A maker of warehouse automation supplies order-picking systems to distribution centres. Its customers want goods brought to the picker instead of pickers walking the aisles. It needs a low-profile lifting robot that drives under a storage rack, picks the whole rack up, carries it to a picking station and brings it back. At the station, and wherever the robot changes direction, the rack must keep or change its heading on its own.

The robot works indoors on sealed concrete, near people, and finds its way by codes on the floor and under the middle of each rack. Fleets run to dozens of robots, so price matters, but so does time out of service: this is a middle-priced industrial machine. A fitter must be able to change the battery without taking off the lifting top. About 1,500 robots a year are planned.

| Need | Target or limit |
|---|---|
| Payload | 600 kg rack, 1.0 x 1.0 m; centre of mass up to 1.0 m high and 50 mm off centre |
| Rack underside | flat, 280 mm above the floor |
| Rack legs | 850 mm clear both ways; the robot turns between them, within a 1,200 mm circle |
| Lift | rack at least 20 mm off the floor, within 3 s |
| Rack turn | 90 degrees in 3 s, no limit on turns |
| Loaded speed | 1.5 m/s, stopping within 1.2 m in either direction |
| Floor | steps of 5 mm, taken rolling |
| Shift | 8 h at 48 V, with up to 5 minutes an hour at a charger |
| Own mass | 170 kg at most |
| Safety | ISO 3691-4, stop functions to PL d; finger gaps to ISO 13854 |

---

**What 280 mm leaves**

The robot must pass under 280 mm and then raise the rack by 20. I set it 265 high with a 60 mm stroke: the deck rises to 325 and the rack hangs 45 clear.

The body is 940 x 680 over its bumpers. Its corner centres lie 386 from the middle and the bumper radius is 140, so it turns in a circle of 1,052.

The mass budget is 130 kg, but the groups add up to about 150, so I size for 750 kg in all. The lift carries the rack and about 40 kg of its own: 640 x 9.81 = 6.3 kN.

**Keeping the drive wheels on the floor**

Turning on the spot needs two drive wheels at mid-length, with casters at the ends. On a rigid frame, a floor step can lift the drive wheels off.

Sprung drive wheels fail differently. Braking 750 kg at 1.2 m/s² takes 900 N, which at a friction of 0.5 needs 1.8 kN on the wheels. The empty robot weighs only 1.5 kN, so such springs would lift it off its casters.

Instead, two rocker arms each carry a drive wheel and a rear caster, and a cross beam carries both front casters. Traction then grows with the load. Running forward, the rocker pivots take 323/533 of a centred load and the drive wheels 157/367 of that, or 26%. Their own weight brings it to about 29%, and to about 24% in reverse.

The pivots stand 210 behind the centre. Further forward, the chassis rears sooner; further back, the wheels lose grip. With the rack 50 aft, rearing starts at (600 x 0.16 + 100 x 0.21) x 9.81 / (600 x 0.92) = 2.1 m/s², well above the braking rate. Rubber buffers and steel stops end the arms' swing at 3 degrees.

Each wheel has a 750 W servo on a 15:1 right-angle reducer, giving 32 N m rated and 64 peak. At a radius of 90 mm, two wheels push with 711 N, or 0.95 m/s² before rolling resistance. The reducer's own bearings carry the wheel.

**Lifting around a hole**

The cameras look up and down through the centre, so no lifting column can stand there.

A scissor lift would go round them, but starting at 10 degrees it needs a horizontal force of 6.3/tan 10 = 36 kN. I use four bell cranks with two 60 mm arms at right angles. Both arms foreshorten equally, so the pull equals the load throughout, and a swing of 60 degrees gives the 60 mm.

A crank of 30 mm throw pulls the front lever shaft through a connecting rod; two tie rods bring the rear one along. The rod leans, so it pulls hardest with the levers 20 degrees below level: 6.3 x cos 20/cos 41 = 7.8 kN, about 8 with friction. The crank needs about 240 N m. A 750 W servo gives 2.39 x 160 x 0.85 = 325.

The crank's dead centres lie 1.2 mm below and 0.4 above the stroke, so the drive has no stop to press against. Pins are 20 mm 42CrMo4; all but the crank's run in dry bushes.

Two posts guide the frame. Braking puts 385 N on each, 85 mm above its socket: 33 N m, or 42 MPa in a 19.9 mm post.

**Turning the rack**

A 1 m square rack of 600 kg has an inertia of 100 kg m². A quarter turn in 3 s takes 0.70 rad/s², so 70 N m, plus about 10 for friction. A 400 W servo, a 20:1 reducer and a 25-to-175-tooth gear pair give 140.

Upright, reducer and servo would reach 62 + 125 = 187 below the frame's top at 202, into the base plate. So the reducer is hypoid and the motor lies flat.

The bought slewing ring has a 210 bore for the camera well. Nothing electric turns, so there is no slip ring.

**Steel below, lighter on top**

The chassis is 6 mm S355, laser-cut and welded; at 1,500 a year this needs jigs but no large tools. Arms are 15 mm plate. Bores that must line up are finished after welding. Pivot seats and wheel hubs are ductile iron sand castings, machined only where they fit.

The deck is 10 mm aluminium, about 14 kg. In steel it would weigh 40 and take the robot past 170. It stands on a spacer ring cut from 15 mm aluminium plate: straight on the slewing ring, the lowered deck would stop 16 mm above the top covers, where a finger needs 25. The zero switch is 50 mm long to follow it up; the 36 mm ones that watch the lift wouldn't reach down into the motor plate's thread.

The ends carry a crease and a sloping shoulder round their corners, which a brake can't bend, so they are moulded in PC-ABS, which pays at this volume. The sides only bend, so they are 2 mm aluminium from the brake. Tongues on the end covers slide behind the side panels and hold the seams without visible screws.

**Power, cables and stopping**

The battery is 48 V, 30 Ah. Wheels and deck together draw 19 + 19 + 10 = 48 A at rated torque. This passes two contactors in series, then a 40 A fuse for each dual servo drive. The battery's power cables run along the right shelf and the rear signal harness along the left; the deck motor's leads hang in a free loop for the stroke.

Scanner, bumpers and stop buttons first brake the robot on its motors. After 2 s, two hardware channels cut the power and the spring brakes close.

**Assembly and service**

The lift is built on the bench, where its pins are pressed, and lowered in whole. Stub shafts then enter through the side walls, with shims for the welded width. Running gear, deck drive, electrics and covers follow, with the rear cover last.

To change the battery, a fitter removes that cover (two screws), unplugs the charge lead, undoes two M6 screws, lifts off the charge port they also hold, pulls the side plugs and draws the pack out on its rails.

**Check against the brief**

- Payload: drives and lift are sized for 600 kg; structure to be proved by a load test.
- Height under the rack: met, 265 mm, which leaves 15.
- Rack legs and turning circle: met, 680 mm wide and 1,052 mm round; to be checked again with the certified scanners in place.
- Lift: met for height, 45 mm clear. At 30 mm/s it takes 2 s; to be tested loaded.
- Rack turn: met on torque, 80 N m against 140; endless.
- Speed: not yet met. 200 rpm gives 1.88 m/s, but racks go slower until the stopping test, and reversing stays slow until the rear has its scanner.
- Stopping: missed for a high rack that sits forward. Other racks take 1.5²/(2 x 1.2) = 0.94 m plus reaction; to be tested. With the rack's mass 1 m high it needs a friction of about 0.45 in reverse and 0.5 forward, where weight shifts to the front casters, and about 0.6 if the rack also sits 50 mm forward. That load on a dusty floor is the weak case. Its 0.6 exceeds the 0.5 I count on, so the pivots must move about 40 mm forward, which brings it to about 0.5 and lets rearing start at (600 x 0.12 + 100 x 0.17) x 9.81 / (600 x 0.92) = 1.6 m/s². There each rocker's front stop rib would run into its buffer and across a hand hole in the side wall, so rib, buffer and the arm's underside have still to be worked out between wheel and pivot. The robot can't tell where a rack's mass lies, so all racks go slower until a test shows 1.2 m.
- Steps of 5 mm: to be tested. The 75 mm casters are the price of the low body, and 10 mm would probably stall them.
- Shift: 1,440 Wh plus 100 Wh from each hour's charge allows 280 W on average; to be tested.
- Mass: met at about 150 kg, though over my own budget.
- Battery change: met, the deck stays on.
- PL d and ISO 3691-4: not yet met. Neither the safety board nor the small scanner is certified, and release waits for that. The scanner looks forward; in reverse only the bumper senses people, so reversing must stay slow. A rack overhangs the bumper by 500 - 470 = 30 mm and would strike first, so each end needs a certified scanner, for which both ends must find room within the 1,200 mm circle, the rear one without blocking the battery's way out. A turning rack swings its corners out to 707 mm from the middle, and nothing senses people beside the robot: the new scanners must watch the sides too, and until they do, racks may turn only where nobody can stand.
- Finger gaps: missed. Rising parts pass the cover opening at 25 mm or more, and on its spacer ring the lowered deck stops 16 + 15 = 31 mm above the top covers, and 25 under its zero screw, whose head hangs 6 lower. But a hand can reach the slewing ring's teeth beside the pinion guard, even with the deck lowered, and the edge of the camera tray, which the lift frame passes at 3 mm. I gave up a skirt for height and simplicity; both places need a safeguard. A folding skirt round the cover opening and another in the camera well, which lies open when no rack is on the deck, must keep hands from them; both are still to be worked out.

The model that follows doesn't yet have the moved pivots, the certified scanners and safety board, or the skirts; its release waits for them all.

design.py (build123d, millimetres) builds the pieces and their assembly, and ends with product, the parts list, where each made piece names the folder of its shop programs. Its other words: bodies: what moves as one, the first standing still; joins: how the copies of a body hold; joints: a tree, each at 0 in the pose drawn; stops: copies that meet at the end of a range; loops: pins that close a linkage; couples: gears, screws, belts and cables; rolls: how it runs on the floor; order: each copy with the way it comes from, and how far; show: about six seconds of the product at work; along: threaded on before the wire is fixed; bends: pressed aside as the other moves; carries: the load of its use; yearly: how many are made in a year; spec: the ratings, loads, sizes and flows of such a product; drives: what moves each axis; tools: tool points with their payload; harnesses: wires and cables with their ends, holds and runs, cut to length. Part 1 of 4:

FILE: design.py
"""Low-profile lifting AGV for 600 kg racks. The front points to -x, the left side to -y."""
import math
from functools import cache

from build123d import *


# Body: every outline is a radius about the four corner centres
CORNER_X, CORNER_Y = 330, 200
CREASE_Z, CREASE_R = 192, 130
TOP_Z, TOP_R = 219, 116
LEAN = 1  # degrees by which the walls lean in
SEAM_X, SEAM_GAP = 260, 1
COVER_T, PANEL_T, LID_T = 3, 2, 2
FLANGE_R = 63  # inner edge of the end covers' top flange
FASCIA_X, FASCIA_Z = 329, 78
EDGE_DRAFT = 0.6  # degrees, on the upright seams
SLOT_Z, SLOT_Y = 110, 284  # scanner slot in the fascia's lower edge
LINER_T, LINER_FROM = 1.2, 27
SLOT_MIDDLE = (FASCIA_Z + SLOT_Z) / 2
APRON_L, APRON_Z = 216, 21  # the side panel reaches down beside the wheel
LIGHT_L, LIGHT_W, LIGHT_T, LIGHT_Z = 310, 11, 2, 205
BUMPER_R, BUMPER_END, BUMPER_H = 140, 300, 14
LID_R = 115
LID_SLOT = 7  # the top cover's screws find the moulded covers' inserts within 1.5 each way
EDGE_BREAK = 0.3  # chamfer on cut edges that a hand meets
SHUT_OFF = 3  # degrees by which hidden edges lean where a mould's halves shut along them
GATE_X, GATE_POCKET_D, GATE_POCKET = 420, 14, 0.8  # the fascia's gate lies sunk under the top cover
OPENING_R, OPENING_END = 205, 264  # ISO 13854: all that rises and falls here passes the edge at 25 or more
LAP_T, LAP_L, LAP_ROOT, LAP_PLAY, LAP_Z, LAP_TOP = 2.5, 14, 4, 0.35, 38, 180  # tongues behind the seams, longest at their foot
LIP_H, LIP_FROM = 6, 292  # the front cover's lip behind the fascia
SEAM_CLIP_T, SEAM_CLIP_H = 1.5, 132
WEB_Z, WEB_R, WEB_T, WEB_DRAFT, WEBS_Y, WEB_ANGLE = 140, 109, 1, 0.5, (40, 125), 72  # ribs inside the end covers
SLIDE_H, SLIDE_PLAY = 4, 0.5  # the slot under the top cover, and the air over the rear cover's flange in it
BUTTON_Y, BUTTON_Z, BUTTON_HOLE, CUP_D = 182, 153, 22.3, 48  # IEC 60947 22 mm buttons
STOP_ANGLE, STOP_R, STOP_CUP_D, STOP_PITCH = -40, 98, 75, 40  # ISO 13850: the stop buttons stand out of two opposite corners
SERVICE_Z, SERVICE_SPACER_L, FLANGE_SPACER_D = 72, 40, 8  # two screws from behind free the rear cover
FASCIA_BOLT_Y, FASCIA_BOLT_Z, FASCIA_SPACER_L = 155, 128, 39  # two screws hold the fascia's lower edge
CHARGE_Z, CHARGE_W, CHARGE_H = 90, 90, 40

# Deck
DECK_L, DECK_W, DECK_R, HEIGHT = 886, 620, 105, 265
DECK_SPACER_T = 15  # ISO 13854: the lowered deck stays 31 above the top covers, and its zero screw 25
DECK_T, PAD_T, DECK_CHAMFER = 10, 3, 1
WELL_D, DECK_PCD, CAP_D = 186, 300, 19
LABEL_X, LABEL_L, LABEL_W = 335, 63, 98
DECK_Z = HEIGHT - PAD_T - DECK_T

# Cameras
DOME_R, DOME_H, DOME_T, RECESS_R, WINDOW_R, WINDOW_Z, LENS_D = 82, 18, 2, 58, 49, 8, 34
BEZEL_R, BEZEL_W, BEZEL_H, NOTCH_W = 67, 4.5, 1, 4
EAR_PCD, EAR_T, EAR_ANGLE = 178, 2.5, 45
TRAY_Z, BRIDGE_T, BRIDGE_W, BRIDGE_SPAN = 152, 5, 52, 120
CAMERA_W, CAMERA_H, CAMERA_PITCH, CAMERA_EAR = 44, 48, 36, 29
CAMERA_TRAY_D, CAMERA_TRAY_T = 200, 2
RING_LIGHT_D, RING_PLUG_X, SPACER_H, PCB_T = 90, 36, 3, 1.6
CAMERA_TRAY_Z = TRAY_Z + BRIDGE_T + CAMERA_H

# Chassis
BASE_Z, PLATE_T = 25, 6
BASE_R, BASE_Y = 121, 334  # edge behind the bumpers, and under the side panels
BASE_TOP = BASE_Z + PLATE_T
BUMPER_Z = BASE_Z + PLATE_T / 2
WALL_Y, WALL_TOP = 150, 150
WALL_OUTER = WALL_Y + PLATE_T
FRONT_WALL_X, REAR_WALL_X, TAIL_X = -272, 232, 415
HAND_HOLE_Z, HAND_HOLE_H, CRANK_HOLE_X, CRANK_HOLE_L = 88, 68, -150, 100
GUSSET_L, GUSSET_H, GUSSET_X, GUSSET_Y = 62, 90, 85, 32
RIB_L, RIB_H, RIB_AT = 148, 46, 52
BEAM_STOP_L, BEAM_STOP_AT = 50, 68
DOWEL_D, DOWEL_SLIP = 8, 8.03  # ISO 2338, pressed in one part and a slip fit in the other
CHANNEL_H, CHANNEL_D, CHANNEL_T, CHANNEL_MOUTH = 14, 7.5, 1.5, 7
BUMPER_LEAD_Y, BUMPER_LEAD_D = -105, 6
BRACKET_X, BRACKET_T, BRACKET_W = 419, 3, 68
GUARD_X, GUARD_T = -100, 1.5
SHELF_X, SHELF_Z, SHELF_L, SHELF_W, SHELF_T = 36, 156, 400, 80, 1.5
SHELF_BAY_L, SHELF_BAY_W = 148, 104  # the contactors stand here
SHELF_TIES_X, SHELF_TIES_Y = (-150, -40, 36, 112, 222), (180, 220)
POWER_TIES_X, POWER_TIES_Y = (-84, 36, 156), 208

# Running gear
WHEEL_D, WHEEL_W, TRACK, RIM_D = 180, 50, 580, 164
WHEEL_FACE_Y, WHEEL_WEB, WHEEL_PCD, WHEEL_SPIGOT = 285, 8, 46, 28
ARM_T = 15  # plate of all arms, levers and links
ROCKER_Y, PIVOT_X, PIVOT_Z, BEAM_X, ROCK = 252.5, 210, 80, -345, 3
ARM_UNDER = 47.5
PIVOT_D, PIVOT_BORE, HUB_D, HUB_L = 25, 28, 40, 40  # ISO 3547 bush 25 x 28
SEAT_L, SEAT_W, SEAT_H, SEAT_FOOT, SEAT_GAP, SEAT_CHEEKS, SEAT_STEP, SEAT_DRAFT = 116, 44, 70, 14, 43.4, 72, 26, 1.5
CAST_STOCK = 2
BUFFER_D, BUFFER_H, BEAM_BUFFER_AT = 20, 15, 48.5
ROCKER_BUFFER_D, ROCKER_BUFFER_H, ROCKER_BUFFER_X, ROCKER_BUFFER_GAP = 30, 20, 120, 0.3
REAR_CASTER, FRONT_CASTER_Y = (345, 235), 150
# Loaded, the casters are rated for steps of 5 in the floor.
CASTER_D, CASTER_H, CASTER_TRAIL, CASTER_PLATE, CASTER_PITCH, CASTER_PAD_T, CASTER_WELL = 75, 100, 22, 90, 70, 10, 144
REDUCER_W, REDUCER_PITCH, REDUCER_PILOT, REDUCER_NECK = 80, 62, 66, 95
SERVO_W, SERVO_L, SERVO_POWER_AT, SERVO_ENCODER_AT = 80, 132, 95, 118
AXLE_Z = WHEEL_D / 2
ARM_INNER = ROCKER_Y - ARM_T / 2
SERVO_Y = ARM_INNER - REDUCER_W / 2

# Lift
STROKE, LEVER, LEVER_Z, LINK_L, ROD_W = 60, 60, 112, 80, 16
LUG_X, LEVER_Y = 116, 78  # lug pins, and the inner face of bell cranks and lugs
TUBE_D, TUBE_BORE = 32, 22
BLANK_T = 16  # cranks, lugs, links and rods are cut from this plate, and faced on both sides to ARM_T within 0.05
PIN_D, PIN_BORE, PIN_HEAD, EYE_R, LEVER_HUB_R = 20, 23, 24, 18, 25  # ISO 3547 bush 20 x 23
BUSH_L, BUSH_T = 16.5, 1.5
RUN_FIT, PRESS_FIT, END_PLAY, LEAD_IN, WELD_FIT = 0.04, 0.04, 0.2, 0.5, 0.2
LINK_FLOAT = 0.6  # links and rods find their place between two weldments
FORK_W, FORK_SPACER_D = 17.5, 40  # a turned spacer sets the drive arm off its bell crank
CLIP_T, CLIP_SLOT, CLIP_EDGE = 1.2, 1.3, 2.5  # DIN 471
CLIP_GROOVE = {20: 19, 25: 23.9}
STUB_FLANGE, STUB_T, STUB_PCD, STUB_L, STUB_SEAT, STUB_SHOULDER = 54, 5, 38, 25, 25, 7
SHIM_D, SHIM_T = 24, 1.5  # chosen from 0.3 to 2.7 at each stub, to centre the lever between the welded walls with its end play
TUBE_L = 2 * (WALL_OUTER - STUB_SHOULDER - SHIM_T - BUSH_T) - END_PLAY
CRANK_X, CRANK_Z, THROW, ROD_L = -205, 92, 30, 145
CRANK_T, CRANK_R, CRANK_TAIL, CRANK_SLIT, PINCH_AT = 25, 26, 35, 2, 24
SPLINE_D, SPLINE_MODULE, SPLINE_TEETH = 30, 1.25, 22  # DIN 5480 30 x 1.25 x 22, drawn with straight flanks
SPLINE_PLAY = 0.08  # mean backlash of the sliding fit 9H/8f; the crank's screw takes it up
CRANK_BORE = SPLINE_D - 2 * SPLINE_MODULE
BALL_OD, BALL_D, BALL_W, BALL_EYE_R = 35, 29, 12, 24  # ISO 12240 GE20
BALL_SEAT = BALL_OD - PRESS_FIT
LIFT_FACE_Y, LIFT_GEAR_D, LIFT_GEAR_L, LIFT_PILOT, LIFT_PCD = 88, 115, 102, 70, 95
ANGLE_H, ANGLE_W, ANGLE_T, ANGLE_L = 120, 60, 10, 118  # rolled angle, drawn without its root radius
ANGLE_NOTCH_L, ANGLE_NOTCH_W, ANGLE_NOTCH_R = 56, 24, 10  # the connecting rod's eye passes if the crank runs right round
WELD_RELIEF = 5  # chamfers on the lift bracket's foot clear the chassis' 4 mm fillet welds
FLAG_R, FLAG_START, FLAG_Y = 45, 75, -134
FRAME_Z, FRAME_T, FRAME_BORE = 192, 10, 206
FRAME_PLATE_T, FRAME_SEAT_D, FRAME_SEAT_X = 12, 280, 135  # the seats of slewing ring and motor plate are faced after welding
POST_X, POST_Y, POST_FOOT_D, POST_FOOT_L, POST_COLLAR_D, POST_COLLAR_T, GUIDE_PLAY = 10, 128, 22, 40, 28, 3, 0.1
POST_HOLE_D = POST_FOOT_D + 2
SOCKET_W, SOCKET_L, SOCKET_TALL = 40, 38, 50
SLEEVE_Z, SLEEVE_D, SLEEVE_SEAT, SLEEVE_BORE, SLEEVE_SPIGOT = 90, 40, 32, 31, 36
FRAME_TOP = FRAME_Z + FRAME_T
POST_TOP = SLEEVE_Z + SLEEVE_SEAT + BUSH_T + STROKE + 4
SWING = math.degrees(math.asin(STROKE / 2 / LEVER))  # the levers swing this far each side of level
LEVER_REACH = LEVER * math.cos(math.radians(SWING))
LEVER_X = (LEVER_REACH - LUG_X, LEVER_REACH + LUG_X)
TIP_Z, TIE_Z = LEVER_Z - STROKE / 2, LEVER_Z - LEVER_REACH
TIE_X = tuple(x + STROKE / 2 for x in LEVER_X)
LUG_Z = TIP_Z + LINK_L
LINK_Y = LEVER_Y + ARM_T + BUSH_T
DRIVE_ARM_Y = LEVER_Y + ARM_T + FORK_W
ROD_Y = DRIVE_ARM_Y + ARM_T + BUSH_T

# Deck drive
MODULE, RING_TEETH, PINION_TEETH, BACKLASH = 2, 175, 25, 0.16
TOOTH_THINNING = BACKLASH / 2  # ring and pinion each give half
RING_BORE, RING_RACE, RING_OD, RING_H, RING_STEP, RING_PCD = 210, 268, 325, 35, 8, 236
PINION_ANGLE, PINION_Z, PINION_W, PINION_RECESS = -10, 214, 20, 6
PINION_BORE, PINION_KEY, PINION_KEY_TO = 14, 5, 9.3  # DIN 6885 key 5 x 5
TURN_GEAR_W, TURN_PILOT, TURN_PCD, TURN_NECK, TURN_SERVO_W, TURN_SERVO_L = 62, 50, 70, 53, 60, 125
ZERO_R, ZERO_ANGLE = 240, -30
SWITCH_D, SWITCH_L, ZERO_SWITCH_L, SWITCH_GAP = 12, 36, 50, 2  # IEC 60947-5-2 M12 x 1

# Electrics
TRAY_T, TRAY_LIP_X = 3, -150
BOARD_X, BOARD_Y, BOARD_L, BOARD_W, BOARD_R, STANDOFF_H = -327, 96, 150, 88, 3, 10
COMPUTER_X, COMPUTER_L, COMPUTER_W, COMPUTER_H = -303, 94, 84, 34
DRIVE_X, DRIVE_Y, DRIVE_L, DRIVE_W, DRIVE_H = -208, 282, 130, 40, 85
BATTERY_X, BATTERY_L, BATTERY_W, BATTERY_H = 349, 172, 250, 174
RUNNER_W, RUNNER_T, RUNNER_PLAY = 261, 3, 0.5  # the pack's foot plate runs in the rails' grooves
RAIL_Y, RAIL_W, RAIL_H, RAIL_LEDGE, RAIL_LIP, RAIL_TAP_Z, RAIL_TAP, RAIL_PITCH = 137, 33, 20, 6, 5, 14, 15, 110
SCANNER_X, SCANNER_Z, SCANNER_W = -430, 47, 50
SPEAKER_AT, SPEAKER_W, SPEAKER_PITCH = (-325, -272), 52, 42
BATTERY_Z, BATTERY_END = BASE_TOP + RAIL_LEDGE, BATTERY_X + BATTERY_L / 2
CHARGE_T = 5
CHARGE_X = BATTERY_END + CHARGE_T
CONTACTOR_L, CONTACTOR_W, CONTACTOR_H, CONTACTOR_PITCH, CONTACTOR_Y, TERMINAL_PITCH = 44, 32, 42, 68, 242, 22
BUSBAR_W, BUSBAR_T, LUG_T = 14, 3, 1
RESISTOR_AT, RESISTOR_L, RESISTOR_W, RESISTOR_H = (-335, 258), 65, 27, 24
TRAY_TOP = TRAY_Z + TRAY_T
BOARD_Z = TRAY_Z + STANDOFF_H

CLEAR = {3: 3.4, 4: 4.5, 5: 5.5, 6: 6.6, 8: 9, 10: 11}  # ISO 273 clearance holes
PITCH = {3: 0.5, 4: 0.7, 5: 0.8, 6: 1, 8: 1.25, 10: 1.5, 12: 1}
CLINCH_HOLE, STANDOFF_HOLE, INSERT_HOLE = 5.4, 4.2, 5
SIDES = (-1, 1)
UP, DOWN = (0, 0, 1), (0, 0, -1)


def polar(radius, angle, centre=(0, 0)):
    return (centre[0] + radius * math.cos(math.radians(angle)), centre[1] + radius * math.sin(math.radians(angle)))


def circle_of(diameter, count, start=0, centre=(0, 0)):
    return [polar(diameter / 2, start + k * 360 / count, centre) for k in range(count)]


def corners_of(length, width, centre=(0, 0)):
    return [(centre[0] + i * length / 2, centre[1] + k * width / 2) for i in SIDES for k in SIDES]


def crank_angle(pin_x):
    """The crank's angle above +x when the drive pin stands at pin_x."""
    run, rise = pin_x - CRANK_X, TIE_Z - CRANK_Z
    span = math.hypot(run, rise)
    return math.degrees(math.atan2(rise, run) + math.acos((span**2 + THROW**2 - ROD_L**2) / (2 * span * THROW)))


def rod_angle(pin_x):
    x, z = polar(THROW, crank_angle(pin_x), (CRANK_X, CRANK_Z))
    return math.degrees(math.atan2(TIE_Z - z, pin_x - x))


CRANK_START, ROD_ANGLE = crank_angle(TIE_X[0]), rod_angle(TIE_X[0])
CRANK_SWING = crank_angle(TIE_X[0] - STROKE) - CRANK_START
CRANK_PIN = polar(THROW, CRANK_START, (CRANK_X, CRANK_Z))
ROD_SWING = CRANK_SWING + ROD_ANGLE - rod_angle(TIE_X[0] - STROKE)
PINION_AT = polar(MODULE * (RING_TEETH + PINION_TEETH) / 2, PINION_ANGLE)
ZERO_AT = polar(ZERO_R, ZERO_ANGLE)
DECK_BOLTS = circle_of(DECK_PCD, 8)
EARS = circle_of(EAR_PCD, 4, EAR_ANGLE)

# Hole patterns in plan
CASTERS = [(REAR_CASTER[0], s * REAR_CASTER[1]) for s in SIDES] + [(BEAM_X, s * FRONT_CASTER_Y) for s in SIDES]
SEAT_PITCH = 98
SEAT_TAPS, SEAT_PINS = corners_of(24, SEAT_PITCH), circle_of(SEAT_PITCH, 2, 90)
SEAT_BOLTS, SEAT_DOWELS = ([(PIVOT_X + x, s * ROCKER_Y + y) for s in SIDES for x, y in spots] + [(BEAM_X + y, x) for x, y in spots] for spots in (SEAT_TAPS, SEAT_PINS))
BUFFERS, ROCKER_BUFFERS = [(BEAM_X, s * BEAM_BUFFER_AT) for s in SIDES], [(ROCKER_BUFFER_X, s * ROCKER_Y) for s in SIDES]
POSTS = [(POST_X, s * POST_Y) for s in SIDES]
ANGLE_TAPS, ANGLE_PINS = corners_of(90, 24, (0, 36)) + [(0, 24)], [(s * 22.5, 24) for s in SIDES]
ANGLE_BOLTS, ANGLE_DOWELS = ([(CRANK_X + x, LIFT_FACE_Y + y) for x, y in spots] for spots in (ANGLE_TAPS, ANGLE_PINS))
BASE_DOWELS = SEAT_DOWELS + ANGLE_DOWELS
RING_BOLTS, RING_DOWELS = circle_of(RING_PCD, 8, 22.5), circle_of(RING_PCD, 2)
FRAME_FIXING = corners_of(216, 216)  # screws hold the frame here while it is faced
MOTOR_PLATE_BOLTS = [(150, y) for y in (-2, -40, -78)]
TURN_BOLTS = circle_of(TURN_PCD, 4, 45, PINION_AT)
BRACKET_FOOT, BRACKET_TOP, BRACKET_PITCH = 15, 16, 32
BRACKET_BOLTS = [(e * (BRACKET_X + BRACKET_FOOT), s * BUTTON_Y + k * BRACKET_PITCH / 2) for e in SIDES for s in SIDES for k in SIDES]
BRACKET_NUTS = corners_of(2 * (BRACKET_X - BRACKET_TOP), 2 * BUTTON_Y)
WING_BOSS, CORNER_BOSS, FRONT_TAB = (295, 285), (375, 272), (440, 85)
PANEL_TOP_X, PANEL_TOP_Y, PANEL_FOOT_X, PANEL_FOOT_Y, PANEL_FOOT_FROM = (-220, -60, 60, 220), 301, (-240, -170, 170, 240), 320, 150
BRIDGE_POSTS, CAMERA_BOLTS = corners_of(BRIDGE_W - 18, BRIDGE_SPAN), circle_of(2 * CAMERA_EAR, 2, 90)
CAMERA_TAPS = corners_of(CAMERA_PITCH, CAMERA_PITCH)
RAIL_BOLTS = corners_of(RAIL_PITCH, 2 * RAIL_Y, (BATTERY_X, 0))
BATTERY_BOLTS = [(s * RAIL_Y, BASE_TOP + RAIL_TAP_Z) for s in SIDES]  # y and z
DRIVE_FEET = [(s * (DRIVE_L / 2 + 7), 0) for s in SIDES]
DRIVE_BOLTS = [(DRIVE_X + x, s * DRIVE_Y) for s in SIDES for x, _ in DRIVE_FEET]
GUARD_FEET = [(-12, s * 14) for s in SIDES]
GUARD_BOLTS = [(GUARD_X + x, s * TRACK / 2 + y) for s in SIDES for x, y in GUARD_FEET]
SCANNER_FEET, SCANNER_TAPS = corners_of(20, 84), corners_of(26, 32)
CHARGE_TAPS = corners_of(24, 70)
CONTACTOR_FEET, TERMINALS = circle_of(CONTACTOR_L + 10, 2), circle_of(TERMINAL_PITCH, 2)
CONTACTOR_BOLTS = [(SHELF_X + s * CONTACTOR_PITCH / 2 + x, CONTACTOR_Y) for s in SIDES for x, _ in CONTACTOR_FEET]
RESISTOR_FEET = corners_of(35, 37)
SPEAKER_BOLTS = corners_of(SPEAKER_PITCH, SPEAKER_PITCH, SPEAKER_AT)
SOUND_HOLE_D, SOUND_HOLES = 8, [SPEAKER_AT] + circle_of(30, 6, 0, SPEAKER_AT)
STRAP_AT = (200, 0)
TRAY_POSTS = corners_of(100, 124, (-340, 0))
BOARD_HOLES = corners_of(BOARD_L - 10, BOARD_W - 10)
STANDOFFS = [(BOARD_X + x, s * BOARD_Y + y) for s in SIDES for x, y in BOARD_HOLES]
COMPUTER_FEET = corners_of(COMPUTER_L + 12, 68)
COMPUTER_BOLTS = [(COMPUTER_X + x, y) for x, y in COMPUTER_FEET]
LIP_TIES = [(TRAY_LIP_X - 12, s * 18) for s in SIDES]
BATTERY_TIE, BATTERY_TIE_ANGLE = (-178, 130), 30
WING_TIES_X, WING_TIES_Y = (-328, -300, -278, -250), 205
TRAY_TIES = [(-218, 0), (-218, -70)] + [(x, -WING_TIES_Y) for x in WING_TIES_X] + [(x, WING_TIES_Y) for x in WING_TIES_X[1:]]
SHELF_BOLTS = [(SHELF_X + x, SHELF_Z - 15) for x in (-180, 0, 180)]
LIFT_SWITCHES = [polar(FLAG_R, FLAG_START - 90 - a, (LEVER_X[1], LEVER_Z)) for a in (0, 2 * SWING)]
# Screws of the rear bumper channel: x, y and the way they face
CHANNEL_BOLTS = [(CORNER_X + BASE_R, y, 0) for y in (-120, 0, 120)] + [
    spot for s in SIDES for spot in ((*polar(BASE_R, s * 45, (CORNER_X, s * CORNER_Y)), s * 45), (BUMPER_END + 10, s * (CORNER_Y + BASE_R), s * 90))]
BASE_TAPS = {
    3: SPEAKER_BOLTS,
    4: BRACKET_BOLTS + DRIVE_BOLTS + GUARD_BOLTS + [STRAP_AT] + [(RESISTOR_AT[0] + x, RESISTOR_AT[1] + y) for x, y in RESISTOR_FEET]
    + [(SCANNER_X + x, y) for x, y in SCANNER_FEET] + [(-FRONT_TAB[0], s * FRONT_TAB[1]) for s in SIDES],
    5: TRAY_POSTS + BRIDGE_POSTS + RAIL_BOLTS,
    6: BUFFERS,
    8: ROCKER_BUFFERS,
}
BASE_HOLES = {4: [(x, s * PANEL_FOOT_Y) for s in SIDES for x in PANEL_FOOT_X], 8: SEAT_BOLTS + ANGLE_BOLTS}
WALL_TAPS = {4: SHELF_BOLTS, 5: [p for x in LEVER_X for p in circle_of(STUB_PCD, 4, 45, (x, LEVER_Z))], 12: LIFT_SWITCHES}


# Features that many pieces share

ORIGIN = [(0, 0)]
ON_BASE = (Align.CENTER, Align.CENTER, Align.MIN)


def at(x, y, z, up=UP, ahead=None):
    """A place whose z points along up and whose x points ahead."""
    return Plane((x, y, z), x_dir=ahead or ((1, 0, 0) if abs(up[0]) < 1e-9 else UP), z_dir=up).location


def upright(x, y, z, side, angle=0):
    """A place on a lengthwise wall: z points to that side, x rises by angle above +x."""
    run, rise = polar(1, angle)
    return at(x, y, z, (0, side, 0), (run, 0, rise))


def boss(diameter, z0, z1, spots=ORIGIN, mode=Mode.ADD):
    with Locations(*[(x, y, z0) for x, y in spots]):
        Cylinder(diameter / 2, z1 - z0, align=ON_BASE, mode=mode)


def bore(diameter, z0, z1, spots=ORIGIN):
    boss(diameter, z0, z1, spots, Mode.SUBTRACT)


def drill(diameter, depth, places):
    """Holes that go into the work from places whose z points out of it."""
    with Locations(*places):
        Cylinder(diameter / 2, depth, align=(Align.CENTER, Align.CENTER, Align.MAX), mode=Mode.SUBTRACT)


def sunk_holes(diameter, mouth, top, spots=ORIGIN):
    with Locations(*[(x, y, top) for x, y in spots]):
        CounterSinkHole(diameter / 2, mouth / 2, counter_sink_angle=90)


def seats(diameter, top, spots=ORIGIN):
    """H7 bores with a lead-in."""
    sunk_holes(diameter, diameter + 2 * LEAD_IN, top, spots)


def dowel_holes(spots):
    """Slip fits for dowels, with a lead-in on the underside."""
    with Locations(*[at(x, y, 0, DOWN) for x, y in spots]):
        CounterSinkHole(DOWEL_SLIP / 2, DOWEL_SLIP / 2 + LEAD_IN, counter_sink_angle=90)


def countersinks(size, top, spots):
    """Holes for ISO 10642 screws."""
    sunk_holes(CLEAR[size], 2.24 * size, top, spots)


def block(length, width, z0, z1, centre=(0, 0), radius=0, mode=Mode.ADD):
    extrude(Pos(0, 0, z0) * panel(length, width, centre, radius), z1 - z0, mode=mode)


def sockets(width, height, depth, places):
    with Locations(*places):
        Box(width, height, 2 * depth, mode=Mode.SUBTRACT)


def power_sockets(width, height, depth, pitch, places):
    """XT60, XT90 and SB50 shrouds, each with two pins in a row along x."""
    sockets(width, height, depth, places)
    with Locations(*[place * Pos(side * pitch / 2, 0, -depth) for place in places for side in SIDES]):
        Cylinder(pitch / 4, depth - 0.5, align=ON_BASE)


def ethernet_sockets(places):
    """RJ45 mouths with the latch toward +x."""
    sockets(6.9, 11.9, 13, places)
    sockets(3, 6.3, 13, [place * Pos(4.5, 0) for place in places])


def panel(length, width, centre=(0, 0), radius=0):
    with BuildSketch() as sketch:
        with Locations(centre):
            RectangleRounded(length, width, radius) if radius else Rectangle(length, width)
    return sketch.sketch


def outline(*corners, radius=0):
    """A polygon whose corners are rounded by radius, or by their own third number."""
    with BuildSketch() as sketch:
        Polygon(*[c[:2] for c in corners], align=None)
        for x, y, *own in corners:
            if r := own[0] if own else radius:
                fillet(sketch.vertices().sort_by_distance((x, y, 0))[0], r)
    return sketch.sketch


def both_ways(half):
    """The corners of a half outline, followed by their mirror image across x = 0."""
    return [*half, *[(-x, *rest) for x, *rest in reversed(half)]]


def about_middle(half):
    return [*half, *[(x, -z, *rest) for x, z, *rest in reversed(half)]]


def lever_outline(length, hub_r, eye_r, angle=0):
    """Two eyes joined by their tangents."""
    flank = math.degrees(math.acos((hub_r - eye_r) / length))
    eye = polar(length, angle)
    with BuildSketch() as sketch:
        with BuildLine():
            hub = CenterArc((0, 0), hub_r, angle + flank, 360 - 2 * flank)
            tip = CenterArc(eye, eye_r, angle - flank, 2 * flank)
            Line(hub @ 1, tip @ 0)
            Line(tip @ 1, hub @ 0)
        make_face()
    return sketch.sketch


def turned(*corners, mode=Mode.ADD):
    """Revolves a half section, given as (radius, z), about z."""
    revolve(Plane.XZ * outline(*corners), Axis.Z, mode=mode)


def folded(path, thickness):
    """The section of bent sheet that lies left of a path. The inside radius is one thickness, or a corner's third number."""
    points = [Vector(*p[:2]) for p in path]
    ways = [(b - a).normalized() for a, b in zip(points, points[1:])]
    near, far = [], []
    for corner, point, before, after in zip(path, points, ways[:1] + ways, ways + ways[-1:]):
        turn, inside = before.cross(after).Z, corner[2] if len(corner) > 2 else thickness
        other = point + Vector(0, 0, 1).cross(before + after) * (thickness / (1 + before.dot(after)))
        radii = (0, 0) if abs(turn) < 1e-9 else (inside + thickness, inside) if turn > 0 else (inside, inside + thickness)
        near.append((point.X, point.Y, radii[0]))
        far.append((other.X, other.Y, radii[1]))
    return Plane.XZ * outline(*near, *reversed(far))


def gear_outline(teeth, start=0):
    """Involute teeth, 20 degrees, with one tooth centred on the start angle."""
    pitch_r, pressure = MODULE * teeth / 2, math.radians(20)
    base_r, root_r, tip_r = pitch_r * math.cos(pressure), pitch_r - 1.25 * MODULE, pitch_r + MODULE

    def half_angle(r):
        roll = math.acos(min(base_r / r, 1))
        return math.degrees((math.pi * MODULE / 2 - TOOTH_THINNING) / (2 * pitch_r) + math.tan(pressure) - pressure - math.tan(roll) + roll)

    foot_r, edges = max(base_r, root_r), []
    for k in range(teeth):
        middle = start + k * 360 / teeth
        flanks = [[polar(r, middle + s * half_angle(r)) for r in (root_r, foot_r, pitch_r, tip_r)] for s in SIDES]
        edges += [Edge.make_three_point_arc(*flank[1:]) for flank in flanks]
        edges += [Edge.make_line(*flank[:2]) for flank in flanks if foot_r > root_r]
        edges += [Edge.make_line(flanks[0][-1], flanks[1][-1]), Edge.make_line(flanks[1][0], polar(root_r, middle + 360 / teeth - half_angle(root_r)))]
    return Face(Wire(edges))


# Covers. The end covers are built for the +x end; those of the front are placed turned round.

SHOULDER = math.degrees(math.atan2(CREASE_R - TOP_R, TOP_Z - CREASE_Z))


def wall_r(z, depth=0):
    """The body's corner radius at a height, depth under its skin."""
    slopes = [math.radians(a) for a in (LEAN, SHOULDER)]
    return min(CREASE_R + (CREASE_Z - z) * math.tan(a) - depth / math.cos(a) for a in slopes)


@cache
def end_body(depth=0, bottom=BASE_TOP, start=SEAM_X - 2, eased=False):
    """One end of the body as a solid: leaning wall, crease and shoulder, depth under the skin. Its top edge is rounded by half that depth.
    An eased wall leans in further between the tongues and the crease."""
    crease = CREASE_Z - depth * math.sin(math.radians(SHOULDER + LEAN) / 2) / math.cos(math.radians(SHOULDER - LEAN) / 2)
    top, knees = TOP_Z - depth, (LAP_TOP, CREASE_Z) if eased else (crease,)
    skin = [(wall_r(z, depth), z) for z in (bottom, *knees)] + [(wall_r(top, depth), top, depth / 2)]
    section = outline((0, bottom), *skin, (0, top))
    with BuildPart() as body:
        extrude(Pos(CORNER_X, 0) * (Plane.XZ * section), CORNER_Y, both=True)
        for side in SIDES:
            centre = (CORNER_X, side * CORNER_Y, 0)
            revolve(Pos(centre) * (Plane.XZ * section), Axis(centre, (0, 0, side)), 90)
        extrude(Plane.YZ.offset(start) * outline(*both_ways([(CORNER_Y + r, *rest) for r, *rest in skin])), CORNER_X - start)
    return body.part


def shut_off(rise):
    return rise * math.tan(math.radians(SHUT_OFF))


def fascia_edge(z, gap):
    return FASCIA_X - gap - (z - FASCIA_Z) * math.tan(math.radians(EDGE_DRAFT))


def fascia_zone(gap=0):
    """The part of the front that the fascia takes; its upright edges have draft."""
    with BuildPart() as zone:
        extrude(Plane.XZ * outline((fascia_edge(FASCIA_Z, gap), FASCIA_Z), (500, FASCIA_Z), (500, HEIGHT), (fascia_edge(HEIGHT, gap), HEIGHT)), 400, both=True)
    return zone.part


def seam_edge(z, gap):
    return SEAM_X + gap + (z - 125) * math.tan(math.radians(EDGE_DRAFT))


def panel_zone(gap):
    """The side panel's outline, seen from the side and widened by gap."""
    return outline(*both_ways([(seam_edge(z, gap), z) for z in (0, HEIGHT)]))


def scanner_slot():
    with BuildPart() as slot:
        extrude(Plane.YZ.offset(CORNER_X + 40) * outline(*both_ways([(SLOT_Y + 6, FASCIA_Z - 1), (SLOT_Y, SLOT_Z, 10)])), 130)
    return slot.part


STOP_AT = at(*polar(STOP_R, STOP_ANGLE, (CORNER_X, -CORNER_Y)), BUTTON_Z, (*polar(1, STOP_ANGLE), 0))
WINDOW_REACH = 110


def end_windows(rear):
    """Openings in an end face: two buttons, two screws, and the charge port or the status light's socket"""
    with BuildSketch(Plane.YZ.offset(CORNER_X + 50)) as windows:
        with Locations((polar(STOP_R + STOP_CUP_H, STOP_ANGLE)[1] - CORNER_Y, BUTTON_Z)):  # round as seen along the stop button
            Ellipse(STOP_CUP_D / 2 * math.cos(math.radians(STOP_ANGLE)), STOP_CUP_D / 2)
        with Locations(Pos(BUTTON_Y, BUTTON_Z) * Rot(0, 0, 90)):
            Circle(CUP_D / 2)
        with Locations((0, CHARGE_Z if rear else LIGHT_Z)):
            RectangleRounded(CHARGE_W + 4, CHARGE_H + 4, 6) if rear else RectangleRounded(11, 8, 1)
        with Locations(*[(s * BUTTON_Y, SERVICE_Z) if rear else (s * FASCIA_BOLT_Y, FASCIA_BOLT_Z) for s in SIDES]):
            Circle(CLEAR[4] / 2)
    return windows.sketch


def layer(outer, inner, side_view):
    """What lies between two depths under the skin, within an outline seen from the side."""
    with BuildPart() as band:
        add(end_body(outer, 1, SEAM_X - 20))
        add(end_body(inner, 0, SEAM_X - 30, eased=True), mode=Mode.SUBTRACT)
        extrude(Plane.XZ * side_view, 400, both=True, mode=Mode.INTERSECT)
    return band.part


TONGUE_DEPTH, LIP_DEPTH = PANEL_T + LAP_PLAY + LAP_T, COVER_T + LAP_PLAY + LAP_T


def between_tongues():
    """The side view up to the tongues' leaning tips."""
    return outline(*both_ways([(SEAM_X - LAP_L + shut_off(z - LAP_Z), z) for z in (LAP_Z, HEIGHT)]))


def under_tongues():
    """The side view below the tongues, where the seam's edge leans away."""
    edge = seam_edge(LAP_Z, SEAM_GAP / 2)
    return outline(*both_ways([(edge + shut_off(LAP_Z), 0), (edge, LAP_Z)]))


def seam_tongues():
    """At both seams the wall steps in to a tongue, which slides between the side panel and its seam clip"""
    with BuildSketch() as side_view:
        add(panel(4 * LAP_L, LAP_TOP - LAP_Z, (SEAM_X, (LAP_Z + LAP_TOP) / 2)))
        add(between_tongues(), mode=Mode.SUBTRACT)
        add(panel(4 * LAP_L, TOP_Z - LAP_Z, (SEAM_X, (LAP_Z + TOP_Z) / 2)) - panel_zone(SEAM_GAP / 2))
        add(panel_zone(SEAM_GAP / 2 + LAP_ROOT), mode=Mode.INTERSECT)
    with BuildPart() as tongues:
        add(layer(TONGUE_DEPTH - LAP_T, TONGUE_DEPTH, side_view.sketch))
        block(1000, 2 * (CORNER_Y + FLANGE_R), 0, HEIGHT, mode=Mode.SUBTRACT)
        tips = tongues.edges().filter_by(lambda e: e.length > SEAM_CLIP_H).group_by(Axis.X)[0].sort_by(Axis.Y)
        chamfer([tips[0], tips[-1]], LAP_T / 2)
    return tongues.part


def between_lips():
    """The opening that the lips frame; it widens upward."""
    edge, top = fascia_edge(LAP_TOP, -LIP_H), FASCIA_Z + LIP_H
    with BuildPart() as opening:
        extrude(Plane.XZ * outline(*[(edge + shut_off(LAP_TOP - z), z) for z in (HEIGHT, FASCIA_Z)], (500, FASCIA_Z), (500, HEIGHT)), 400, both=True)
        extrude(Plane.YZ * outline(*both_ways([(LIP_FROM, FASCIA_Z), (LIP_FROM + shut_off(LIP_H), top), (400, top), (400, HEIGHT)])), 500, both=True, mode=Mode.INTERSECT)
    return opening.part


def fascia_lips():
    """The front cover's wall steps in to a lip that backs the fascia's upright and lower edges"""
    low, root = FASCIA_Z - LAP_ROOT, SEAM_GAP / 2 + LAP_ROOT
    side_view = outline(*[(fascia_edge(z, gap), z) for z, gap in ((LAP_TOP, SEAM_GAP / 2), (TOP_Z, SEAM_GAP / 2), (TOP_Z, root), (low, root))], (500, low), (500, LAP_TOP))
    with BuildPart() as lips:
        add(layer(COVER_T / 2, LIP_DEPTH, side_view))
        add(fascia_zone(SEAM_GAP / 2) - end_body(LIP_DEPTH - LAP_T), mode=Mode.SUBTRACT)
        block(1000, 2 * LIP_FROM, 0, HEIGHT, mode=Mode.SUBTRACT)
        add(between_lips(), mode=Mode.SUBTRACT)
    return lips.part


def cover_ribs():
    """Six ribs tie the wall to its top flange"""
    top = TOP_Z - COVER_T + 1
    half = WEB_T / 2 + (top - WEB_Z) * math.tan(math.radians(WEB_DRAFT))
    with BuildPart() as rib:
        in_wall = [(wall_r(z, COVER_T / 2), z) for z in (WEB_Z, CREASE_Z, top)]
        extrude(Plane.XZ * outline((wall_r(WEB_Z, COVER_T + 2), WEB_Z), *in_wall, (WEB_R, top)), 2 * half, both=True)
        extrude(Plane.YZ * outline(*both_ways([(WEB_T / 2, WEB_Z), (half, top)])), 2 * CREASE_R, both=True, mode=Mode.INTERSECT)
    with BuildPart() as ribs:
        with Locations(*[Pos(CORNER_X, s * y) for s in SIDES for y in WEBS_Y], *[Pos(CORNER_X, s * CORNER_Y) * Rot(0, 0, s * WEB_ANGLE) for s in SIDES]):
            add(rib.part)
    return ribs.part


def end_shell(*bosses):
    """The moulded wall with its top flange and insert bosses."""
    with BuildPart() as shell:
        add(end_body())
        add(end_body(COVER_T, 0, SEAM_X - 10), mode=Mode.SUBTRACT)
        block(2 * (CORNER_X + FLANGE_R), 2 * (CORNER_Y + FLANGE_R), CREASE_Z, HEIGHT, radius=FLANGE_R, mode=Mode.SUBTRACT)
        extrude(Plane.XZ * panel_zone(SEAM_GAP / 2), 400, both=True, mode=Mode.SUBTRACT)
        extrude(Plane.XZ * under_tongues(), 400, both=True, mode=Mode.SUBTRACT)
        for x, y in bosses:
            spots = [(x, s * y) for s in SIDES]
            boss(10, TOP_Z - 2 * COVER_T, TOP_Z - COVER_T, spots)
            bore(INSERT_HOLE, CREASE_Z, TOP_Z, spots)
    return shell.part


def make_rear_cover():
    """Its flange slides in under the top cover with 0.5 of air above and 1 below, behind a bevel."""
    top = TOP_Z - SLIDE_PLAY
    with BuildPart() as cover:
        add(end_shell())
        split(bisect_by=Plane.XY.offset(top), keep=Keep.BOTTOM)
        extrude(Pos(0, 0, TOP_Z) * panel(2 * (CORNER_X + FLANGE_R + 5), 2 * (CORNER_Y + FLANGE_R + 5), radius=FLANGE_R + 5), 2, dir=DOWN, taper=73, mode=Mode.SUBTRACT)
        extrude(Plane.XZ * outline((SEAM_X, top - 1), (SEAM_X + 6, TOP_Z), (SEAM_X, TOP_Z)), 400, both=True, mode=Mode.SUBTRACT)
        add(seam_tongues())
        add(cover_ribs())
        extrude(end_windows(rear=True), WINDOW_REACH, dir=(1, 0, 0), mode=Mode.SUBTRACT)
        for x, y in BRACKET_NUTS[2:]:  # open slots: the cover slides out from under the top cover
            block(30, FLANGE_SPACER_D + 1, CREASE_Z, TOP_Z, (x - 10, y), 4, Mode.SUBTRACT)
    return cover.part


def make_fascia():
    with BuildPart() as fascia:
        add(end_shell(CORNER_BOSS))
        add(fascia_zone(), mode=Mode.INTERSECT)
        add(cover_ribs())
        boss(10, TOP_Z - SLIDE_H, TOP_Z - COVER_T, BRACKET_NUTS[2:])  # pads on the cover brackets
        bore(CLEAR[4], CREASE_Z, TOP_Z, BRACKET_NUTS[2:])
        pocket = GATE_POCKET_D / 2
        with Locations(at(GATE_X, 0, TOP_Z - COVER_T, DOWN)):  # the flange keeps its thickness under the gate's pocket
            Cone(pocket + 1, pocket - 1, GATE_POCKET, align=ON_BASE)
        with Locations(at(GATE_X, 0, TOP_Z, DOWN)):
            Cone(pocket, pocket - 2, GATE_POCKET, align=ON_BASE, mode=Mode.SUBTRACT)
        add(scanner_slot(), mode=Mode.SUBTRACT)
        extrude(end_windows(rear=False), WINDOW_REACH, dir=(1, 0, 0), mode=Mode.SUBTRACT)
    return fascia.part


LINER_R = CREASE_R - COVER_T
LINER_PATH = about_middle([(CORNER_X + LINER_R, (FASCIA_Z - SLOT_Z) / 2), (BRACKET_X + LINER_T, (FASCIA_Z - SLOT_Z) / 2)])


def make_slot_liner():
    """A black channel that closes the slot on one side of the scanner."""
    end = SLOT_Y + 1
    with BuildPart() as liner:
        extrude(Pos(0, LINER_FROM) * folded(LINER_PATH, LINER_T), end - LINER_FROM, dir=(0, 1, 0))
        block(2 * (CORNER_X + LINER_R), 2 * (CORNER_Y + LINER_R), -SLOT_Z, SLOT_Z, radius=LINER_R, mode=Mode.INTERSECT)
        drill(CLEAR[4], LINER_T, [at(BRACKET_X, BUTTON_Y + s * BRACKET_PITCH / 2, 0, (-1, 0, 0)) for s in SIDES])
    return liner.part


FRONT_TAB_W, TAB_Z = 20, BUMPER_Z + CHANNEL_H / 2 + 2


def over_tab():
    """The room above a tab, seen from the front; it widens upward."""
    half, top = FRONT_TAB_W / 2, TAB_Z + COVER_T
    return Plane.YZ * outline(*both_ways([(half, top), (half + shut_off(FASCIA_Z - top), FASCIA_Z)]))


def make_front_cover():
    tabs = [(FRONT_TAB[0], s * FRONT_TAB[1]) for s in SIDES]
    root, tip = CORNER_X + wall_r(TAB_Z, COVER_T / 2), FRONT_TAB[0] - FRONT_TAB_W / 2
    lip = CORNER_X + wall_r(FASCIA_Z, COVER_T + 0.2)
    with BuildPart() as pad:  # gives the wall draft above a tab
        extrude(Plane.XZ * outline((lip - 0.6, TAB_Z), (root, TAB_Z), (root, FASCIA_Z), (lip, FASCIA_Z)), FRONT_TAB_W, both=True)
        extrude(over_tab(), 500, both=True, mode=Mode.INTERSECT)
    with BuildPart() as cover:
        add(end_shell(WING_BOSS))
        add(fascia_zone(SEAM_GAP / 2), mode=Mode.SUBTRACT)
        add(seam_tongues())
        add(fascia_lips())
        for _, y in tabs:  # tabs reach over the bumper channel to the base plate
            block(root - tip, FRONT_TAB_W, TAB_Z, TAB_Z + COVER_T, ((root + tip) / 2, y))
            add(Pos(0, y) * pad.part)
        with Locations(*[(x, y, BASE_TOP) for x, y in tabs]):
            Cone(4.8, 5, TAB_Z - BASE_TOP, align=ON_BASE)
            Cone(CLEAR[4] / 2 + 0.15, CLEAR[4] / 2, TAB_Z + COVER_T - BASE_TOP, align=ON_BASE, mode=Mode.SUBTRACT)
    return cover.part


# The side panel's section: x is the distance from the middle of the robot
PANEL_PATH = [(PANEL_FOOT_Y - 8, BASE_TOP), (CORNER_Y + wall_r(BASE_TOP), BASE_TOP), (CORNER_Y + CREASE_R, CREASE_Z), (CORNER_Y + TOP_R, TOP_Z), (PANEL_TOP_Y - 10, TOP_Z)]


def bent_side_panel():
    with BuildPart() as side:
        extrude(folded(PANEL_PATH, PANEL_T), SEAM_X + 2, both=True)
        extrude(Plane.YZ * panel_zone(-SEAM_GAP / 2), 400, both=True, mode=Mode.INTERSECT)
        block(60, 2 * PANEL_FOOT_FROM, 0, BASE_TOP + 3 * PANEL_T, (PANEL_FOOT_Y, 0), mode=Mode.SUBTRACT)  # no foot beside the wheel
        for half, low in ((PANEL_FOOT_FROM - PANEL_T, BASE_TOP + 0.4), (APRON_L / 2, APRON_Z)):
            extrude(folded([(CORNER_Y + wall_r(z), z) for z in (low, BASE_TOP + 10)], PANEL_T), half, both=True)
        bore(CLINCH_HOLE, BASE_TOP, BASE_TOP + PANEL_T, [(PANEL_FOOT_Y, x) for x in PANEL_FOOT_X])
        bore(CLINCH_HOLE, TOP_Z - PANEL_T, TOP_Z, [(PANEL_TOP_Y, x) for x in PANEL_TOP_X])
    return side.part


def make_side_panel():
    with BuildPart() as side:
        add(bent_side_panel())
        chamfer(side.faces().sort_by(Axis.Z)[0].edges(), EDGE_BREAK)  # the apron's free edge
    return side.part


# The seam clip's section: x runs from the seam toward the end cover, z inward from the side panel
SEAM_GROOVE = LAP_T + 2 * LAP_PLAY
SEAM_CLIP_PATH = [(-LAP_L - 31, 0), (-LAP_L - 14, 0), (-LAP_L - 4, SEAM_GROOVE), (-2, SEAM_GROOVE), (8, 2 * SEAM_GROOVE)]


def make_seam_clip():
    with BuildPart() as clip:
        extrude(folded(SEAM_CLIP_PATH, SEAM_CLIP_T), SEAM_CLIP_H / 2, both=True)
    return clip.part


INSERTS = [(-x, s * y) for x, y in (WING_BOSS, CORNER_BOSS) for s in SIDES]

PANEL_TOP_NUTS = [(x, s * PANEL_TOP_Y) for s in SIDES for x in PANEL_TOP_X]
LID_BOLTS = INSERTS + PANEL_TOP_NUTS


def top_cover(end):
    with BuildPart() as lid:
        block(2 * (CORNER_X + LID_R), 2 * (CORNER_Y + LID_R), 0, LID_T, radius=LID_R)
        split(bisect_by=Plane((end * SEAM_GAP / 2, 0, 0), z_dir=(end, 0, 0)))
        if end > 0:
            block(2 * OPENING_END, 2 * OPENING_R, 0, LID_T, radius=60, mode=Mode.SUBTRACT)
        else:
            bore(2 * OPENING_R, 0, LID_T)
        chamfer(lid.edges().group_by(Axis.Z)[-1], EDGE_BREAK)
        bore(CLEAR[4], 0, LID_T, PANEL_TOP_NUTS + BRACKET_NUTS)
        with BuildSketch():
            with Locations(*INSERTS):
                SlotOverall(LID_SLOT, CLEAR[4], rotation=90)
        extrude(amount=LID_T, mode=Mode.SUBTRACT)
    return lid.part


def make_front_top_cover():
    return top_cover(-1)


def make_rear_top_cover():
    return top_cover(1)


def round_the_end(section):
    """Sweeps a section, given as (corner radius, z), round the +x end as far as the bumpers go."""
    extrude(Pos(CORNER_X, 0) * (Plane.XZ * section), CORNER_Y, both=True)
    for side in SIDES:
        centre = (CORNER_X, side * CORNER_Y, 0)
        revolve(Pos(centre) * (Plane.XZ * section), Axis(centre, (0, 0, side)), 90)
        extrude(Pos(centre) * Rot(0, 0, side * 90) * (Plane.XZ * section), CORNER_X - BUMPER_END, dir=(-1, 0, 0))


CHANNEL_SECTION = about_middle([
    (0, CHANNEL_H / 2), (CHANNEL_D, CHANNEL_H / 2), (CHANNEL_D, CHANNEL_MOUTH / 2), (CHANNEL_D - CHANNEL_T, CHANNEL_MOUTH / 2),
    (CHANNEL_D - CHANNEL_T, CHANNEL_H / 2 - CHANNEL_T), (CHANNEL_T, CHANNEL_H / 2 - CHANNEL_T)])


def channel_places(z, out=0):
    return [at(*polar(out, angle, (x, y)), z, (*polar(1, angle), 0), UP) for x, y, angle in CHANNEL_BOLTS]


def make_bumper_channel():
    with BuildPart() as channel:
        round_the_end(outline(*[(BASE_R + x, z) for x, z in CHANNEL_SECTION]))
        drill(CLEAR[3], CHANNEL_T + 2, channel_places(0, CHANNEL_T + 1))
        drill(BUMPER_LEAD_D, CHANNEL_T, [at(CORNER_X + BASE_R, BUMPER_LEAD_Y, 0, (-1, 0, 0))])
    return channel.part


def make_bumper_strip():
    """Rubber sensing edge; its T-foot lies behind the channel's lips, its nose hangs below the cover, and its ends run out."""
    lip = BASE_R + CHANNEL_D
    foot, neck = lip - CHANNEL_T, CHANNEL_MOUTH / 2
    top = BASE_TOP - BUMPER_Z - 0.5
    nose = [(lip, top - BUMPER_H), (BUMPER_R, top - BUMPER_H, 5), (BUMPER_R, top, 5), (lip + 1, top)]
    with BuildPart() as strip:
        round_the_end(outline(*about_middle([(lip, neck), (foot, neck), (foot, neck + 0.8), (foot - 2, neck - 0.5)]), *nose))
        for side in SIDES:
            run_out = [(BUMPER_END, BASE_Y), (CORNER_X, CORNER_Y + BUMPER_R + 0.5), (BUMPER_END, CORNER_Y + BUMPER_R + 0.5)]
            extrude(outline(*[(x, side * y) for x, y in run_out]), BUMPER_H, both=True, mode=Mode.SUBTRACT)
    return strip.part


def make_status_light():
    """Self-adhesive LED bar that lies on the shoulder."""
    lower, upper = polar(LIGHT_W / 2, SHOULDER - 90), polar(LIGHT_W / 2, SHOULDER + 90)
    with BuildPart() as light:
        extrude(folded([upper, lower], LIGHT_T), LIGHT_L / 2, both=True)
        block(12, 10, -3.5, 3.5, (-6, 0))  # socket
        sockets(4.7, 6, 4.5, [at(-12, 0, 0, (-1, 0, 0))])
    return light.part


# Deck and camera well

def make_deck():
    with BuildPart() as deck:
        block(DECK_L, DECK_W, 0, DECK_T, radius=DECK_R)
        bore(WELL_D, 0, DECK_T)
        chamfer(deck.edges().group_by(Axis.Z)[-1], DECK_CHAMFER)
        chamfer(deck.edges().group_by(Axis.Z)[0], EDGE_BREAK)
        countersinks(8, DECK_T, DECK_BOLTS)
        bore(6, 0, DECK_T, [ZERO_AT])  # M6 for the zero switch's target
    return deck.part


def make_deck_spacer():
    """It stands on the slewing ring's gear ring, under the deck's screws."""
    with BuildPart() as spacer:
        boss(RING_OD, 0, DECK_SPACER_T)
        bore(2 * DECK_PCD - RING_OD, 0, DECK_SPACER_T)
        bore(CLEAR[8], 0, DECK_SPACER_T, DECK_BOLTS)
    return spacer.part


def make_deck_pad():
    with BuildPart() as pad:
        block(DECK_L - 2 * DECK_CHAMFER, DECK_W - 2 * DECK_CHAMFER, 0, PAD_T, radius=DECK_R - DECK_CHAMFER)
        bore(WELL_D + 2 * DECK_CHAMFER, 0, PAD_T)
        bore(CAP_D, 0, PAD_T, DECK_BOLTS)
        block(LABEL_L, LABEL_W, 0, PAD_T, (LABEL_X, 0), 2, Mode.SUBTRACT)
    return pad.part


def make_bolt_cap():
    with BuildPart() as cap:
        boss(CAP_D - 0.4, 0, PAD_T)
    return cap.part


def make_camera_tray():
    with BuildPart() as tray:
        boss(CAMERA_TRAY_D, 0, CAMERA_TRAY_T)
        bore(LENS_D + 2, 0, CAMERA_TRAY_T)
        bore(16, 0, CAMERA_TRAY_T, [(RING_PLUG_X, 0)])  # the ring light's plug
        bore(CLEAR[3], 0, CAMERA_TRAY_T, CAMERA_TAPS)
        bore(STANDOFF_HOLE, 0, CAMERA_TRAY_T, EARS)  # for M3 clinch nuts
    return tray.part


DOME_PATH = [(DOME_R, -1), (DOME_R - 3, DOME_H, 10), (RECESS_R + 1, DOME_H, 1), (RECESS_R + 0.6, WINDOW_Z, DOME_T / 2), (WINDOW_R - 3, WINDOW_Z)]


def make_camera_housing():
    with BuildPart() as dome:
        for angle in range(0, 360, 90):
            extrude(Rot(0, 0, angle) * outline(*about_middle([(DOME_R - 6, 18), (EAR_PCD / 2 + 8, 6, 6)])), EAR_T)
        bore(2 * DOME_R - DOME_T, 0, EAR_T)
        revolve(folded(DOME_PATH, DOME_T), Axis.Z)
        split(bisect_by=Plane.XY)
        inner, top = BEZEL_R - BEZEL_W, DOME_H + BEZEL_H
        turned((inner, DOME_H), (BEZEL_R, DOME_H), (BEZEL_R - 0.5, top), (inner + 0.5, top))  # bezel
        with BuildSketch(Plane.XY.offset(WINDOW_Z)):  # a notched step centres the window
            Circle(RECESS_R + 1)
            Circle(WINDOW_R + 0.3, mode=Mode.SUBTRACT)
            with PolarLocations(WINDOW_R, 4):
                Rectangle(3 * NOTCH_W, NOTCH_W, mode=Mode.SUBTRACT)
        extrude(amount=BEZEL_H)
        step = dome.faces().filter_by(Plane.XY).sort_by_distance((RECESS_R - 1, 0, WINDOW_Z + BEZEL_H))[0]
        fillet(step.outer_wire().edges(), DOME_T / 2)
        bore(CLEAR[3], 0, EAR_T, circle_of(EAR_PCD, 4))
    return dome.part


def make_camera_window():
    with BuildPart() as window:
        boss(2 * WINDOW_R, 0, DOME_T)
        bore(LENS_D + 1, 0, DOME_T)
    return window.part


# Chassis: a weldment of laser-cut plate

def make_base_plate():
    with BuildPart() as base:
        block(2 * (CORNER_X + BASE_R), 2 * (CORNER_Y + BASE_R), 0, PLATE_T, radius=BASE_R)
        block(2 * (BUMPER_END - 2), 2 * BASE_Y, 0, PLATE_T, radius=4)
        for side in SIDES:
            block(APRON_L + 4, 20, 0, PLATE_T, (0, side * (BASE_Y + 4)), 3, Mode.SUBTRACT)
            block(164, 100, 0, PLATE_T, (0, side * (TRACK / 2 + 21)), 8, Mode.SUBTRACT)  # wheel
            block(48, 9, 0, PLATE_T, (side * (CORNER_X + BASE_R), BUMPER_LEAD_Y), 4, Mode.SUBTRACT)  # the bumper's lead
            block(SERVO_L + 4, SERVO_W - 10, 0, PLATE_T, (-REDUCER_NECK - SERVO_L / 2 - 6, side * SERVO_Y), 6, Mode.SUBTRACT)  # the wheel servo dips in here
        bore(CASTER_WELL, 0, PLATE_T, CASTERS)
        bore(98, 0, PLATE_T)  # the floor camera looks through
        block(136, 190, 0, PLATE_T, (BATTERY_X - 8, 0), 20, Mode.SUBTRACT)  # the battery covers this window
        chamfer(base.edges().group_by(Axis.Z)[-1], EDGE_BREAK)
        bore(SOUND_HOLE_D, 0, PLATE_T, SOUND_HOLES)
        bore(POST_HOLE_D, 0, PLATE_T, POSTS)  # a guide post is driven out from below
        seats(DOWEL_D, PLATE_T, BASE_DOWELS)
        for size, spots in BASE_TAPS.items():
            bore(size, 0, PLATE_T, spots)
        chamfer(base.edges().group_by(Axis.Z)[0], EDGE_BREAK)
        for size, spots in BASE_HOLES.items():
            bore(CLEAR[size], 0, PLATE_T, spots)
        edge = [Rot(0, 0, a) * place for a in (0, 180) for place in channel_places(PLATE_T / 2)]
        drill(3, EDGE_TAP_DEPTH, edge)
        drill(2.5, EDGE_TAP_DEPTH + 1.5, edge)
    return base.part


EDGE_TAP_DEPTH = 7


def make_side_wall():
    with BuildPart() as wall:
        front = FRONT_WALL_X + PLATE_T
        extrude(outline((front, BASE_TOP), (TAIL_X, BASE_TOP), (TAIL_X, BASE_TOP + 15, 5), (REAR_WALL_X + 60, 70, 40), (REAR_WALL_X + 18, WALL_TOP, 8), (front, WALL_TOP)), PLATE_T)
        for x, length in ((56, 40), (112, 36)):
            block(length, HAND_HOLE_H, 0, PLATE_T, (x, HAND_HOLE_Z), 16, Mode.SUBTRACT)  # hand holes
        with BuildSketch():  # the one beside the crank has round ends, as the wall takes the connecting rod's pull here
            with Locations((CRANK_HOLE_X, HAND_HOLE_Z)):
                SlotOverall(CRANK_HOLE_L, HAND_HOLE_H)
        extrude(amount=PLATE_T, mode=Mode.SUBTRACT)
        seats(STUB_SEAT, PLATE_T, [(x, LEVER_Z) for x in LEVER_X])
        for size, spots in WALL_TAPS.items():
            bore(size, 0, PLATE_T, spots)
    return wall.part


def cross_wall(width, open_sides):
    with BuildPart() as wall:
        height = WALL_TOP - BASE_TOP
        block(width, height, 0, PLATE_T, (0, height / 2))
        for side in open_sides:
            block(76, height - 44, 0, PLATE_T, (side * 90, height / 2), 16, Mode.SUBTRACT)
        block(36, height - 44, 0, PLATE_T, (0, height / 2), 16, Mode.SUBTRACT)
    return wall.part


def make_front_wall():
    return cross_wall(2 * (WALL_Y + PLATE_T), SIDES[:1])  # closed between the caster well and the crank


def make_rear_wall():
    return cross_wall(2 * WALL_Y, SIDES)


def make_gusset():
    with BuildPart() as gusset:
        extrude(outline((0, 0), (GUSSET_L, 0), (GUSSET_L, 12, 3), (12, GUSSET_H, 3), (0, GUSSET_H)), PLATE_T)
    return gusset.part


def stop_height(reach):
    """How high a plate stands, at this reach from a pivot, for the arm to land on it at the end of its range."""
    angle = math.radians(ROCK)
    return round(PIVOT_Z - BASE_TOP - (PIVOT_Z - ARM_UNDER) / math.cos(angle) - (reach + PLATE_T / 2) * math.tan(angle), 1)


def make_stop_rib():
    """One on each side of a pivot seat carries its load to the side wall, and ends the rocker's travel."""
    toe = stop_height(RIB_AT)
    with BuildPart() as rib:
        extrude(outline((0, 0), (RIB_L, 0), (RIB_L, toe, 5), (ARM_INNER - WALL_OUTER - 6, toe, 5), (12, RIB_H, 3), (0, RIB_H)), PLATE_T)
    return rib.part


def make_beam_stop():
    """It ends the cross beam's travel once the buffer is squeezed by 1."""
    with BuildPart() as stop:
        extrude(outline(*both_ways([(BEAM_STOP_L / 2, 0), (BEAM_STOP_L / 2, stop_height(BEAM_STOP_AT), 3)])), PLATE_T)
    return stop.part


SOCKET_MIDDLE = (0, WALL_Y - POST_Y - SOCKET_L / 2)


def make_post_socket():
    with BuildPart() as socket:
        block(SOCKET_W, SOCKET_L, 0, SOCKET_TALL, SOCKET_MIDDLE)
        seats(POST_FOOT_D, SOCKET_TALL)
    return socket.part


BRACKET_H = TOP_Z - SLIDE_H - BRACKET_T - BASE_TOP  # to the underside of its top flange
BRACKET_PATH = [(-27, BRACKET_H), (-BRACKET_T, BRACKET_H), (-BRACKET_T, 0), (26, 0)]
